**Background**

Owners of 125 cc motorcycles and light quads replace the drive chain several times in the life of the machine. Most do it at home. We need a single-strand roller chain for this market. It runs from the gearbox sprocket to the rear wheel sprocket, in rain, dust and mud. Owners are used to oiling their chain.

**Goals**

- Carry the drive in first gear: up to 100 N·m at the 14-tooth gearbox sprocket.
- Break at no less than 20 kN in a straight pull.
- Last 10,000 km with regular oiling. A chain counts as worn out when it is 2% longer.
- An owner can fit it, and take it off again, with ordinary hand tools.
- Price decides most sales. This is a cheap to middle product, but it must not fail on the road.
- Volume: 300,000 chains a year.

**Constraints**

- It runs on existing size 428 sprockets to ISO 10190, with 14 and 42 teeth. The pitch is 12.70 mm. Rollers may be at most 8.51 mm in diameter, and the clear width between the inner plates must be at least 7.94 mm. The teeth are 7.0 to 7.4 mm wide, with seats of about 4.3 mm radius.
- Length: 122 pitches, 1,549.4 mm, +0.15/-0%, measured under a pull of 200 N.
- Engine case and chain guard leave 11 mm on each side of the sprocket's middle plane. Everything on the chain must stay inside that, sideways play included.
- Mass: at most 1.35 kg for the whole chain.

## Design

**What the drive asks of one link**

1. **Design pull: 3.6 kN.** On 14 teeth the pitch radius is 12.7 / (2 × sin 12.86°) = 28.5 mm. The chain lies on the sprocket as a polygon, so the lever falls to 28.5 × cos 12.86° = 27.8 mm. Then 100 N·m / 27.8 mm = 3.6 kN. Every link sees this pull come and go, so fatigue matters as well as the 20 kN breaking load.

2. **Bend and wear.** Each joint turns 360 / 14 = 25.7° on the small sprocket. Wear of 2% is 0.25 mm a joint, shared between the pin and its bearing.

**Open joints or sealed ones**

3. **No seals.** Rings would hold grease in and grit out. They need a gap of about 1 mm on each side, where an open joint needs 0.15 mm. That would move the outermost pin end from 9.65 to 10.5 mm from the middle. With 0.5 mm of wander on the narrowest tooth, it uses all of the 11 mm. It also adds 244 rings to a cheap chain. The owner oils the chain, so the side gaps stay open to let oil in.

**Sharing out 8.45 mm across a joint**

4. **Pin, 4.51 mm.** In double shear it has 2 × 16.0 = 32 mm². At about 800 MPa it breaks near 25.6 kN. A 4.0 mm pin would give 20.1 kN, with no margin. A thicker pin would thin the walls around it.

5. **Bushing, 6.4 mm outside and 4.62 mm bore.** It is 12 mm long and bears on the pin over its whole length: 3,600 / (4.51 × 12) = 67 MPa. Pin and bushing are case-hardening steel 16MnCr5 at about 60 HRC, for a hard surface on a tough core. The bushing's case is 0.2 mm deep, more than half of the 0.25 mm wear. The play is 0.11 mm, room for oil.

6. **Roller, 8.45 mm outside, 6.6 mm bore, 7.6 mm long.** It turns on the bushing, so it rolls into the tooth seat and doesn't scrape. It takes knocks, so it is C45 hardened right through to about 50 HRC.

**Plates within the width and mass limits**

7. **All plates are 2.0 mm thick**, in C45 at about 45 HRC (roughly 1,450 MPa). Plates of 2.4 mm would push the widest pin end to 10.45 mm, and to 11.1 mm with play, which is too wide. Plates of 1.5 mm would still pass 20 kN on paper, but would raise the working stress by a third and shorten the press fits.

8. **Eyes.** Inner plates are 11.5 mm high around 6.35 mm holes. Two eyes have 20.4 mm², so they break near 30 kN and work at 3,600 / 20.4 = 176 MPa. Outer plates are 10.1 mm high around 4.46 mm holes and have 22.4 mm², good for about 32 kN. The height cannot grow much, because neighbouring inner plates lie in one plane, one pitch apart.

9. **Waists of 8.2 and 7.0 mm.** Both leave more section than the eyes have. They save about 21 mm² × 2 mm × 244 plates × 7.85 mg/mm³ = 80 g a chain.

10. **Press fits of 0.05 mm** hold bushings in inner plates and pins in outer plates, so each joint hinges between pin and bushing. Staked pin ends, 4.8 mm across, stop an outer plate from creeping off.

**Making 122 pitches come out right**

11. **The outer plates' holes are 12.57 mm apart.** With 12.70 mm everywhere, a pull would take up 0.11 mm of play in every outer link. The press fits and the gauge's pull also stretch the links, by an estimated 0.04 mm over two pitches. The chain would be 61 × 0.15 = 9 mm too long. The play opens across the outer link, so the correction belongs there, and the taut rollers stay evenly spaced. The aim is 0.02 mm long on two pitches, near the middle of the allowed band: 61 × (12.70 + 12.57 + 0.11 + 0.04) = 1,550.6 mm.

**A link that opens with pliers**

12. **Clip, not rivets.** A riveted closing link is stronger, but the owner would need a riveting tool. Here two master pins are fast in an ordinary outer plate. A cover plate with 4.6 mm holes slips over their free ends with 0.09 mm of clearance, and a 0.7 mm spring clip slides into grooves beyond it. The grooves lie outside the cover, so they don't weaken the pins where they shear. The clip's closed end leads in the direction of travel, so that a knock drives it on.

**Making some 36 million of each common piece**

- **Plates:** pierced, shaved and blanked from strip, hardened, tempered and shot peened. Both holes are shaved in one stroke, which sets their spacing. A carbide ball then sizes the press-fit holes to ±0.01 mm. The cover needs no ball. The die wants one thickness, an outline of tangent arcs, and more than 2 mm of metal round each hole.
- **Bushings:** cold extruded without a seam, case hardened, ground outside only. Curling them from strip is simpler, but leaves a seam in the bearing and in the press fit. The bore ends are formed 0.03 mm wider, and the plates press them straight.
- **Rollers:** cold extruded, hardened, peened, blackened and oiled.
- **Pins:** cropped from wire, case hardened and ground centreless. One diameter suits this. Master pins get their groove before hardening.
- **Clip:** blanked from hardened spring strip, tumbled and blackened.
- **Bought:** strip, wire, oil and grease.

**Building the chain link by link**

1. Press two bushings into an inner plate, drop a roller over each, and press on the second inner plate.
2. Press two pins into an outer plate. Push them through the bushings of two neighbouring inner links.
3. Press on the second outer plate, then stake all four pin ends.
4. Repeat to 121 pitches, with an inner link at each end.
5. Press and rivet the master pins in their plate. Push them through the end bushings, add the cover, and slide the clip home.
6. Preload to 6.9 kN to seat the joints, gauge the length at 200 N, and dip in hot grease.

**Check against the brief**

- **Sprocket fit: met** at nominal sizes. Rollers are 8.45 mm (at most 8.51) and the inner width is 8.0 mm (at least 7.94). Each leaves 0.06 mm for scatter, which the first lots must keep to. Neighbouring joints can bend about 90° together, against the 25.7° needed.
- **Length: to be tested.** The nominal 1,550.6 mm is +0.08%. It holds only while the errors of a lot's mean bore, its hole spacings and the estimated 0.04 mm of stretch stay together within 0.018 mm on two pitches. If the stretch proves different, the outer plates' hole spacing must change. Single bores vary by ±0.03 mm, so first lots must prove the mean, and every chain is gauged.
- **100 N·m drive: to be tested** in fatigue. The static stresses are low, but only a test shows what peening and preload bring.
- **20 kN breaking load:** about 25.6 kN calculated for ordinary links, set by the pin. **To be tested** with the master link in the sample.
- **10,000 km: to be tested.** Open joints depend on the owner's oiling, and only oil and grease protect the bare steel, so the test must include rain, dust and mud.
- **Width: met.** 9.65 mm to the master pin's end, plus 0.5 mm on the tooth and 0.15 mm between links, is 10.3 mm of the 11 mm.
- **Mass: met**, about 1.2 kg against 1.35 kg. Plates, pins, bushings and rollers come to 610 + 290 + 175 + 160 = 1,235 g, which leaves over 100 g for grease.
- **Hand tools: to be tested**, for the force on the clip.
- **Price: not costed.**

Trade-offs, the first two still open:

- The master link is the weakest in fatigue. Until its pins lean through their play, the pressed plate carries the whole pull: 3,600 / 11.2 = 321 MPa, twice that of an ordinary outer plate. The fatigue test must include this link before release; if it breaks there, the cover needs tighter holes.
- Staking pins that are hard all over risks cracks, so the spread is kept small and the first pins must be inspected, riveted master pins included. If any crack, the pin ends must be softened before staking.
- At one plate a stroke and 150 strokes a minute, inner and outer plates each fill a press for just over 4,000 hours a year.

design.py (build123d, millimetres) builds the pieces and their assembly, and ends with product, the parts list, where each made piece names the folder of its shop programs. Its other words: bodies: what moves as one, the first standing still; joins: how the copies of a body hold; joints: a tree, each at 0 in the pose drawn; flexible: thin and springy; loops: pins that close a linkage; order: each copy with the way it comes from, and how far; show: about six seconds of the product at work; set: formed after fitting; limp: a chain's hinge; part_of: the larger machine; yearly: how many are made in a year; spec: the ratings, loads, sizes and flows of such a product; tolerances: datums, sizes and fits that matter, by piece.

FILE: design.py
"""Motorcycle roller chain 428H: 122 links, closed by a clip-type master link."""
from cmath import phase, rect
from itertools import accumulate, cycle
from math import acos, degrees, radians, sqrt, tan

from build123d import *


# Faces that meet a standard 428 sprocket (ISO 10190)
PITCH = 12.7
ROLLER_D = 8.45  # 8.51 at most, as formed and hardened
INNER_WIDTH = 8.0  # 7.94 at least

# Plates
PLATE_T = 2.0
PLATE_EDGE = 0.2
INNER_HEIGHT, INNER_WAIST = 11.5, 8.2
OUTER_HEIGHT, OUTER_WAIST = 10.1, 7.0
BUSHING_HOLE = 6.35  # press fit
PIN_HOLE = 4.46  # press fit
COVER_HOLE = 4.6  # slip fit, with room for the scatter of both plates' hole spacing

# Bushing and roller
BUSHING_D, BUSHING_BORE = 6.4, 4.62  # seamless; the bore as it is once the plates are pressed on
BORE_FLARE = 0.03  # each end of the bore is formed so much wider, and its plate presses it straight
BUSHING_L = INNER_WIDTH + 2 * PLATE_T
ROLLER_BORE, ROLLER_L = 6.6, 7.6
ROLLER_EDGE = 0.2
LEAD_IN = 0.3  # chamfer on every end that is pressed in
SIDE_PLAY = 0.3  # of an inner link between its outer plates

# Pins
PIN_D = 4.51  # size 428H
OUTER_GAP = BUSHING_L + SIDE_PLAY
GRIP = OUTER_GAP + 2 * PLATE_T
HEAD_D, HEAD_H = 4.8, 1.3
STAKE_TOP, STAKE_ANGLE = 3.4, 40  # the square left between four staked flats, and their slope
RIVET_D, RIVET_CHAMFER = 5.0, 0.6  # round head of a master pin
GROOVE_D, GROOVE_W = 3.5, 0.8
COLLAR_H = 0.7

# Hole spacing: a pull takes up the play of the pins, and pressed plates grow, so the outer links are shorter by both
PIN_PLAY = BUSHING_BORE - PIN_D
LINK_GROWTH = 0.04  # on two pitches: the press fits spread each plate's holes apart, and the gauge's pull adds a little
LENGTH_ALLOWANCE = 0.02  # on two pitches: taut, the chain is 0.08% long, where ISO 10190 allows 0 to 0.15%
OUTER_PITCH = PITCH - PIN_PLAY - LINK_GROWTH + LENGTH_ALLOWANCE

# Spring clip
CLIP_T, CLIP_W = 0.7, 8.4
CLIP_SLOT = GROOVE_D + 0.1  # slides in the groove at the closed end
CLIP_PRELOAD = 0.1  # each leg is drawn so far into the other groove's root
CLIP_WINDOW, CLIP_SLIDE = 4.8, 5.6  # the window drops over a pin, then the clip slides home
CLIP_SLIT, CLIP_THROAT = 1.2, 2.6
CLIP_MOUTH_ANGLE = 25
CLIP_CORNER_R = 0.4

RUNS = [
    (1, -117), (1, -130), (16, -126.5), (8, -126), (4, -127),
    (1, -121), (1, -96), (1, -71), (1, -46), (1, -5), (1, 11),
    (8, 33), (8, 34), (6, 33), (1, 38), (1, 42), (1, 35), (1, 118),
    (1, -142), (12, -145.5), (12, -146.5),
    (1, -169), (1, 134), (1, 84), (1, 59),
    (5, 50.5), (24, 54),
]
MASTER = 110
MID_Z = GRIP / 2 + GROOVE_W + COLLAR_H

# The drive that it runs on: (teeth, degrees of wrap) at gearbox and wheel
SPROCKETS = [(14, 169), (42, 191)]
START = 4  # pitches from the gearbox sprocket to the first pin
SLACK_PINS = (42, 67)
WORKING_PULL = 3600  # newtons, from a 125 cc engine in first gear
PROOF_PULL = 6900  # newtons, a third of the breaking load: it seats the joints of each new chain
GAUGE_PULL = 200  # newtons, under which its length is measured


def waist_arc(pitch, height, waist):
    """Radius of a plate's waist, and the point where it runs into the eye."""
    eye = height / 2
    radius = ((pitch / 2) ** 2 + (waist / 2) ** 2 - eye**2) / (height - waist)
    return radius, pitch / 2 * radius / (radius + eye), (radius + waist / 2) * eye / (radius + eye)


def link_plate(pitch, height, waist, hole):
    _, x, y = waist_arc(pitch, height, waist)
    with BuildPart() as plate:
        with BuildSketch():
            with BuildLine():
                for side in (1, -1):
                    ThreePointArc((-x, side * y), (0, side * waist / 2), (x, side * y))
                    ThreePointArc((side * x, y), (side * (pitch + height) / 2, 0), (side * x, -y))
            make_face()
        extrude(amount=PLATE_T)
        chamfer(plate.edges().filter_by(Plane.XY), PLATE_EDGE)
        with GridLocations(pitch, 0, 2, 1):
            Hole(hole / 2)
    return plate.part


def make_inner_plate():
    return link_plate(PITCH, INNER_HEIGHT, INNER_WAIST, BUSHING_HOLE)


def make_outer_plate():
    return link_plate(OUTER_PITCH, OUTER_HEIGHT, OUTER_WAIST, PIN_HOLE)


def make_cover_plate():
    return link_plate(OUTER_PITCH, OUTER_HEIGHT, OUTER_WAIST, COVER_HOLE)


def make_bushing():
    with BuildPart() as bushing:
        Cylinder(BUSHING_D / 2, BUSHING_L)
        chamfer(bushing.edges().filter_by(GeomType.CIRCLE), LEAD_IN)
        Hole(BUSHING_BORE / 2)
    return bushing.part


def make_roller():
    with BuildPart() as roller:
        Cylinder(ROLLER_D / 2, ROLLER_L)
        chamfer(roller.edges().filter_by(GeomType.CIRCLE), ROLLER_EDGE)
        Hole(ROLLER_BORE / 2)
    return roller.part


def make_pin():
    """As staked: four flats spread each end over its plate."""
    with BuildPart() as pin:
        with BuildSketch():
            Circle(PIN_D / 2)
        extrude(amount=GRIP / 2)
        with BuildSketch(Plane.XY.offset(GRIP / 2)):
            Circle(HEAD_D / 2)
        extrude(amount=HEAD_H)
        with PolarLocations(STAKE_TOP / 2, 4), Locations(Pos(Z=GRIP / 2 + HEAD_H) * Rot(Y=STAKE_ANGLE)):
            Box(HEAD_D, HEAD_D, HEAD_H, align=(Align.CENTER, Align.CENTER, Align.MIN), mode=Mode.SUBTRACT)
        mirror(about=Plane.XY)
    return pin.part


def make_master_pin():
    """As riveted: a round head above, the clip's groove and a collar below."""
    with BuildPart() as pin:
        Cylinder(PIN_D / 2, GRIP)
        with BuildSketch(Plane.XY.offset(GRIP / 2)):
            Circle(RIVET_D / 2)
        extrude(amount=HEAD_H)
        chamfer(pin.edges().sort_by(Axis.Z)[-1], RIVET_CHAMFER)
        with BuildSketch(Plane.XY.offset(-GRIP / 2)):
            Circle(GROOVE_D / 2)
        extrude(amount=-GROOVE_W)
        with BuildSketch(Plane.XY.offset(-GRIP / 2 - GROOVE_W)):
            Circle(PIN_D / 2)
        extrude(amount=-COLLAR_H)
        chamfer(pin.edges().sort_by(Axis.Z)[0], LEAD_IN)
    return pin.part


def make_spring_clip():
    """Closed at -x; the two legs spring shut round the groove at +x."""
    slope = tan(radians(CLIP_MOUTH_ANGLE))
    throat_x = OUTER_PITCH / 2 + sqrt(GROOVE_D**2 - (CLIP_THROAT + 2 * CLIP_PRELOAD) ** 2) / 2
    mouth_x = throat_x - CLIP_THROAT / 2 / slope
    mouth = [(mouth_x, 0), (mouth_x + CLIP_W, -CLIP_W * slope), (mouth_x + CLIP_W, CLIP_W * slope)]
    with BuildSketch() as seat:
        with Locations((OUTER_PITCH / 2, CLIP_PRELOAD)):
            Circle(GROOVE_D / 2)
        with Locations((OUTER_PITCH / 2, -CLIP_PRELOAD)):
            Circle(GROOVE_D / 2, mode=Mode.INTERSECT)
    with BuildPart() as clip:
        with BuildSketch() as outline:
            SlotCenterToCenter(OUTER_PITCH, CLIP_W)
            with Locations((CLIP_SLIDE / 2 - OUTER_PITCH / 2, 0)):
                SlotCenterToCenter(CLIP_SLIDE, CLIP_SLOT, mode=Mode.SUBTRACT)
            with Locations((CLIP_SLIDE - OUTER_PITCH / 2, 0)):
                Circle(CLIP_WINDOW / 2, mode=Mode.SUBTRACT)
            add(seat.sketch, mode=Mode.SUBTRACT)
            Rectangle(OUTER_PITCH, CLIP_SLIT, mode=Mode.SUBTRACT)
            Polygon(*mouth, align=None, mode=Mode.SUBTRACT)
            corners = [v for v in outline.vertices() if v.X > -CLIP_SLIDE and abs(v.Y) < CLIP_W / 2 - CLIP_CORNER_R]
            fillet(corners, CLIP_CORNER_R)
        extrude(amount=CLIP_T)
    return clip.part


def walk(headings):
    """Pin centres in the plan, as complex numbers, along outer and inner links in turn; slack, each pin in the middle of its bushing."""
    links = zip(cycle((OUTER_PITCH, PITCH)), headings)
    return list(accumulate((rect(pitch, radians(heading)) for pitch, heading in links), initial=0j))


def closed_loop(runs):
    """The heading of each link; two more links close the loop."""
    headings = [heading for links, heading in runs for _ in range(links)]
    gap = -walk(headings)[-1]
    outer = phase(gap) - acos((abs(gap) ** 2 + OUTER_PITCH**2 - PITCH**2) / (2 * abs(gap) * OUTER_PITCH))
    return headings + [degrees(outer), degrees(phase(gap - rect(OUTER_PITCH, outer)))]


# Link k runs from pin k to the next; even links are outer links.
HEADINGS = closed_loop(RUNS)
LINKS = len(HEADINGS)
PINS = [Vector(pin.real, pin.imag, MID_Z) for pin in walk(HEADINGS)]
PLACES = [Location((PINS[k] + PINS[k + 1]) / 2, (0, 0, HEADINGS[k])) for k in range(LINKS)]

if __name__ == "__main__":
    inner_plate, outer_plate, cover_plate = make_inner_plate(), make_outer_plate(), make_cover_plate()
    bushing, roller, pin = make_bushing(), make_roller(), make_pin()
    master_pin, spring_clip = make_master_pin(), make_spring_clip()
    inner, master = PLACES[1::2], PLACES[MASTER]
    outer = [link for link in PLACES[::2] if link is not master]
    inner_eyes, outer_eyes = GridLocations(PITCH, 0, 2, 1).locations, GridLocations(OUTER_PITCH, 0, 2, 1).locations
    assembly = Compound(children=[
        *[link * Pos(Z=z) * inner_plate for link in inner for z in (-BUSHING_L / 2, INNER_WIDTH / 2)],  # Inner plate
        *[link * eye * bushing for link in inner for eye in inner_eyes],  # Bushing
        *[link * eye * roller for link in inner for eye in inner_eyes],  # Roller
        *[link * Pos(Z=z) * outer_plate for link in outer for z in (-GRIP / 2, OUTER_GAP / 2)],  # Outer plate
        *[link * eye * pin for link in outer for eye in outer_eyes],  # Pin
        master * Pos(Z=OUTER_GAP / 2) * outer_plate,  # Outer plate-121
        *[master * eye * master_pin for eye in outer_eyes],  # Master pin
        master * Pos(Z=-GRIP / 2) * cover_plate,  # Cover plate-1
        master * Pos(Z=-GRIP / 2 - CLIP_T) * Rot(Z=180) * spring_clip,  # Spring clip-1
    ])


def pair(piece, n):
    """The two copies of a piece in link n of its kind; of two plates, the lower comes first."""
    return [f"{piece}-{2 * n + 1}", f"{piece}-{2 * n + 2}"]


def copies(piece, links, which=(0, 1)):
    return [pair(piece, n)[i] for n in links for i in which]


def bend(k):
    return (HEADINGS[k] - HEADINGS[k - 1] + 180) % 360 - 180


def drive_bend(place):
    """Degrees by which the chain turns at a pin so many pitches past the gearbox sprocket."""
    turn = 0
    for middle, (teeth, wrap) in zip((LINKS / 2, 0), SPROCKETS):
        away = abs((place + middle) % LINKS - LINKS / 2)
        seated = min(max(teeth * wrap / 720 + 0.5 - away, 0), 1)
        turn += seated * 360 / teeth
    return turn


def running(pitches):
    return {f"hinge {k}": drive_bend(START + pitches + k) - bend(k) for k in range(1, LINKS) if k not in SLACK_PINS}


def press_seats(pitch):
    """Both holes are shaved in one stroke, which holds their spacing; a ball brings them to size after hardening."""
    return {"features": [{"at": [x, 0, PLATE_T / 2], "size": [-0.01, 0.01], "position": 0.01} for x in (-pitch / 2, pitch / 2)]}


def put(names, way):
    return {"put": names, "from": way, "travel": 2 * MID_Z + PLATE_T}


UP, DOWN = [0, 0, 1], [0, 0, -1]
LOWER, UPPER = [0], [1]
SWING = int(2 * degrees(acos(INNER_HEIGHT / 2 / OUTER_PITCH)))  # until two inner plates meet
STAKED_LINKS = range(LINKS // 2 - 1)
STRANDS = [range(LINKS // 4 + 1), range(LINKS // 4 + 1, LINKS // 2)]
PIN_PLATE, MASTER_PINS = f"Outer plate-{LINKS - 1}", pair("Master pin", 0)

bodies, joins = {}, []
for k in range(LINKS):
    if k % 2:
        plates, posts, holds = pair("Inner plate", k // 2), pair("Bushing", k // 2), ["press"]
    elif k == MASTER:
        plates, posts, holds = [PIN_PLATE], MASTER_PINS, ["press", "stake"]
    else:
        n = k // 2 - (k > MASTER)
        plates, posts, holds = pair("Outer plate", n), pair("Pin", n), ["press", "stake"]
    rollers = pair("Roller", k // 2) if k % 2 else []
    bodies[f"link {k}"] = plates + posts + rollers
    joins += [[post, plate, hold] for post in posts for plate in plates for hold in holds]
bodies[f"link {MASTER}"] += ["Cover plate-1", "Spring clip-1"]
joins.append(["Spring clip-1", "Master pin-1", "snap"])  # its closed end leads in the direction of travel

order = []
for strand in STRANDS:
    order += [put(copies("Inner plate", strand, LOWER), UP), put(copies("Bushing", strand), UP),
              put(copies("Roller", strand), UP), put(copies("Inner plate", strand, UPPER), UP)]
for n in STAKED_LINKS:
    order += [{"group": f"pin link {n}", "steps": [{"put": copies("Outer plate", [n], LOWER)}, put(pair("Pin", n), UP)]},
              put([f"@pin link {n}"], DOWN)]
order += [
    put(copies("Outer plate", STAKED_LINKS, UPPER), UP),
    {"group": "master link", "steps": [{"put": [PIN_PLATE]}, put(MASTER_PINS, DOWN)]},
    put(["@master link"], UP),
    put(["Cover plate-1"], DOWN),
    {"put": ["Spring clip-1"], "path": [list((PINS[MASTER + 1] - PINS[MASTER]) * (CLIP_SLIDE / OUTER_PITCH)), [0, 0, -CLIP_SLIDE]]},
]

product = {
    "name": "Motorcycle roller chain 428H, 122 links",
    "yearly": 300000,
    "part_of": "motorcycle",
    "pieces": {
        "Inner plate": {"folder": "inner_plate", "material": "steel C45", "finish": "steel"},
        "Outer plate": {"folder": "outer_plate", "material": "steel C45", "finish": "steel"},
        "Cover plate": {"folder": "cover_plate", "material": "steel C45", "finish": "steel"},
        "Bushing": {"folder": "bushing", "material": "case-hardening steel 16MnCr5", "finish": "steel"},
        "Roller": {"folder": "roller", "material": "steel C45", "finish": "blackened steel"},
        "Pin": {"folder": "pin", "material": "case-hardening steel 16MnCr5", "finish": "steel", "set": True},
        "Master pin": {"folder": "master_pin", "material": "case-hardening steel 16MnCr5", "finish": "steel", "set": True},
        "Spring clip": {"folder": "spring_clip", "material": "spring steel", "finish": "blackened steel", "flexible": True},
    },
    "bodies": bodies,
    "joins": joins,
    "joints": [{"name": f"hinge {k}", "type": "hinge", "on": f"link {k - 1}", "moves": f"link {k}", "at": list(PINS[k]),
                "axis": UP, "range": [-SWING - bend(k), SWING - bend(k)], "limp": True} for k in range(1, LINKS)],
    # The hinge at pin 0 is like the others, with the same swing.
    "loops": [{"between": [f"link {LINKS - 1}", "link 0"], "at": list(PINS[0]), "axis": UP}],
    "order": order,
    "show": [{"move": running(0), "seconds": 2.5},
             *[{"move": running(n + 1), "seconds": 0.25, "steady": True} for n in range(SPROCKETS[0][0])]],
    "tolerances": {"Inner plate": press_seats(PITCH), "Outer plate": press_seats(OUTER_PITCH),
                   "Bushing": {"features": [{"at": [BUSHING_BORE / 2, 0, 0], "size": [-0.03, 0.03]}]}},  # the pin keeps 0.08 to 0.15 of play; a lot's mean bore sets the length
    "spec": {"grams": 1220, "use": "vehicle, outdoor",
             "after_assembly": [f"preload to {PROOF_PULL} N", f"gauge at {GAUGE_PULL} N: {LINKS * PITCH:.1f} mm, +0.15/-0%", "dip in hot grease"],
             "loads": [{"on": "Roller-1", "newtons": WORKING_PULL, "way": list((PINS[1] - PINS[0]).normalized())}]},
}
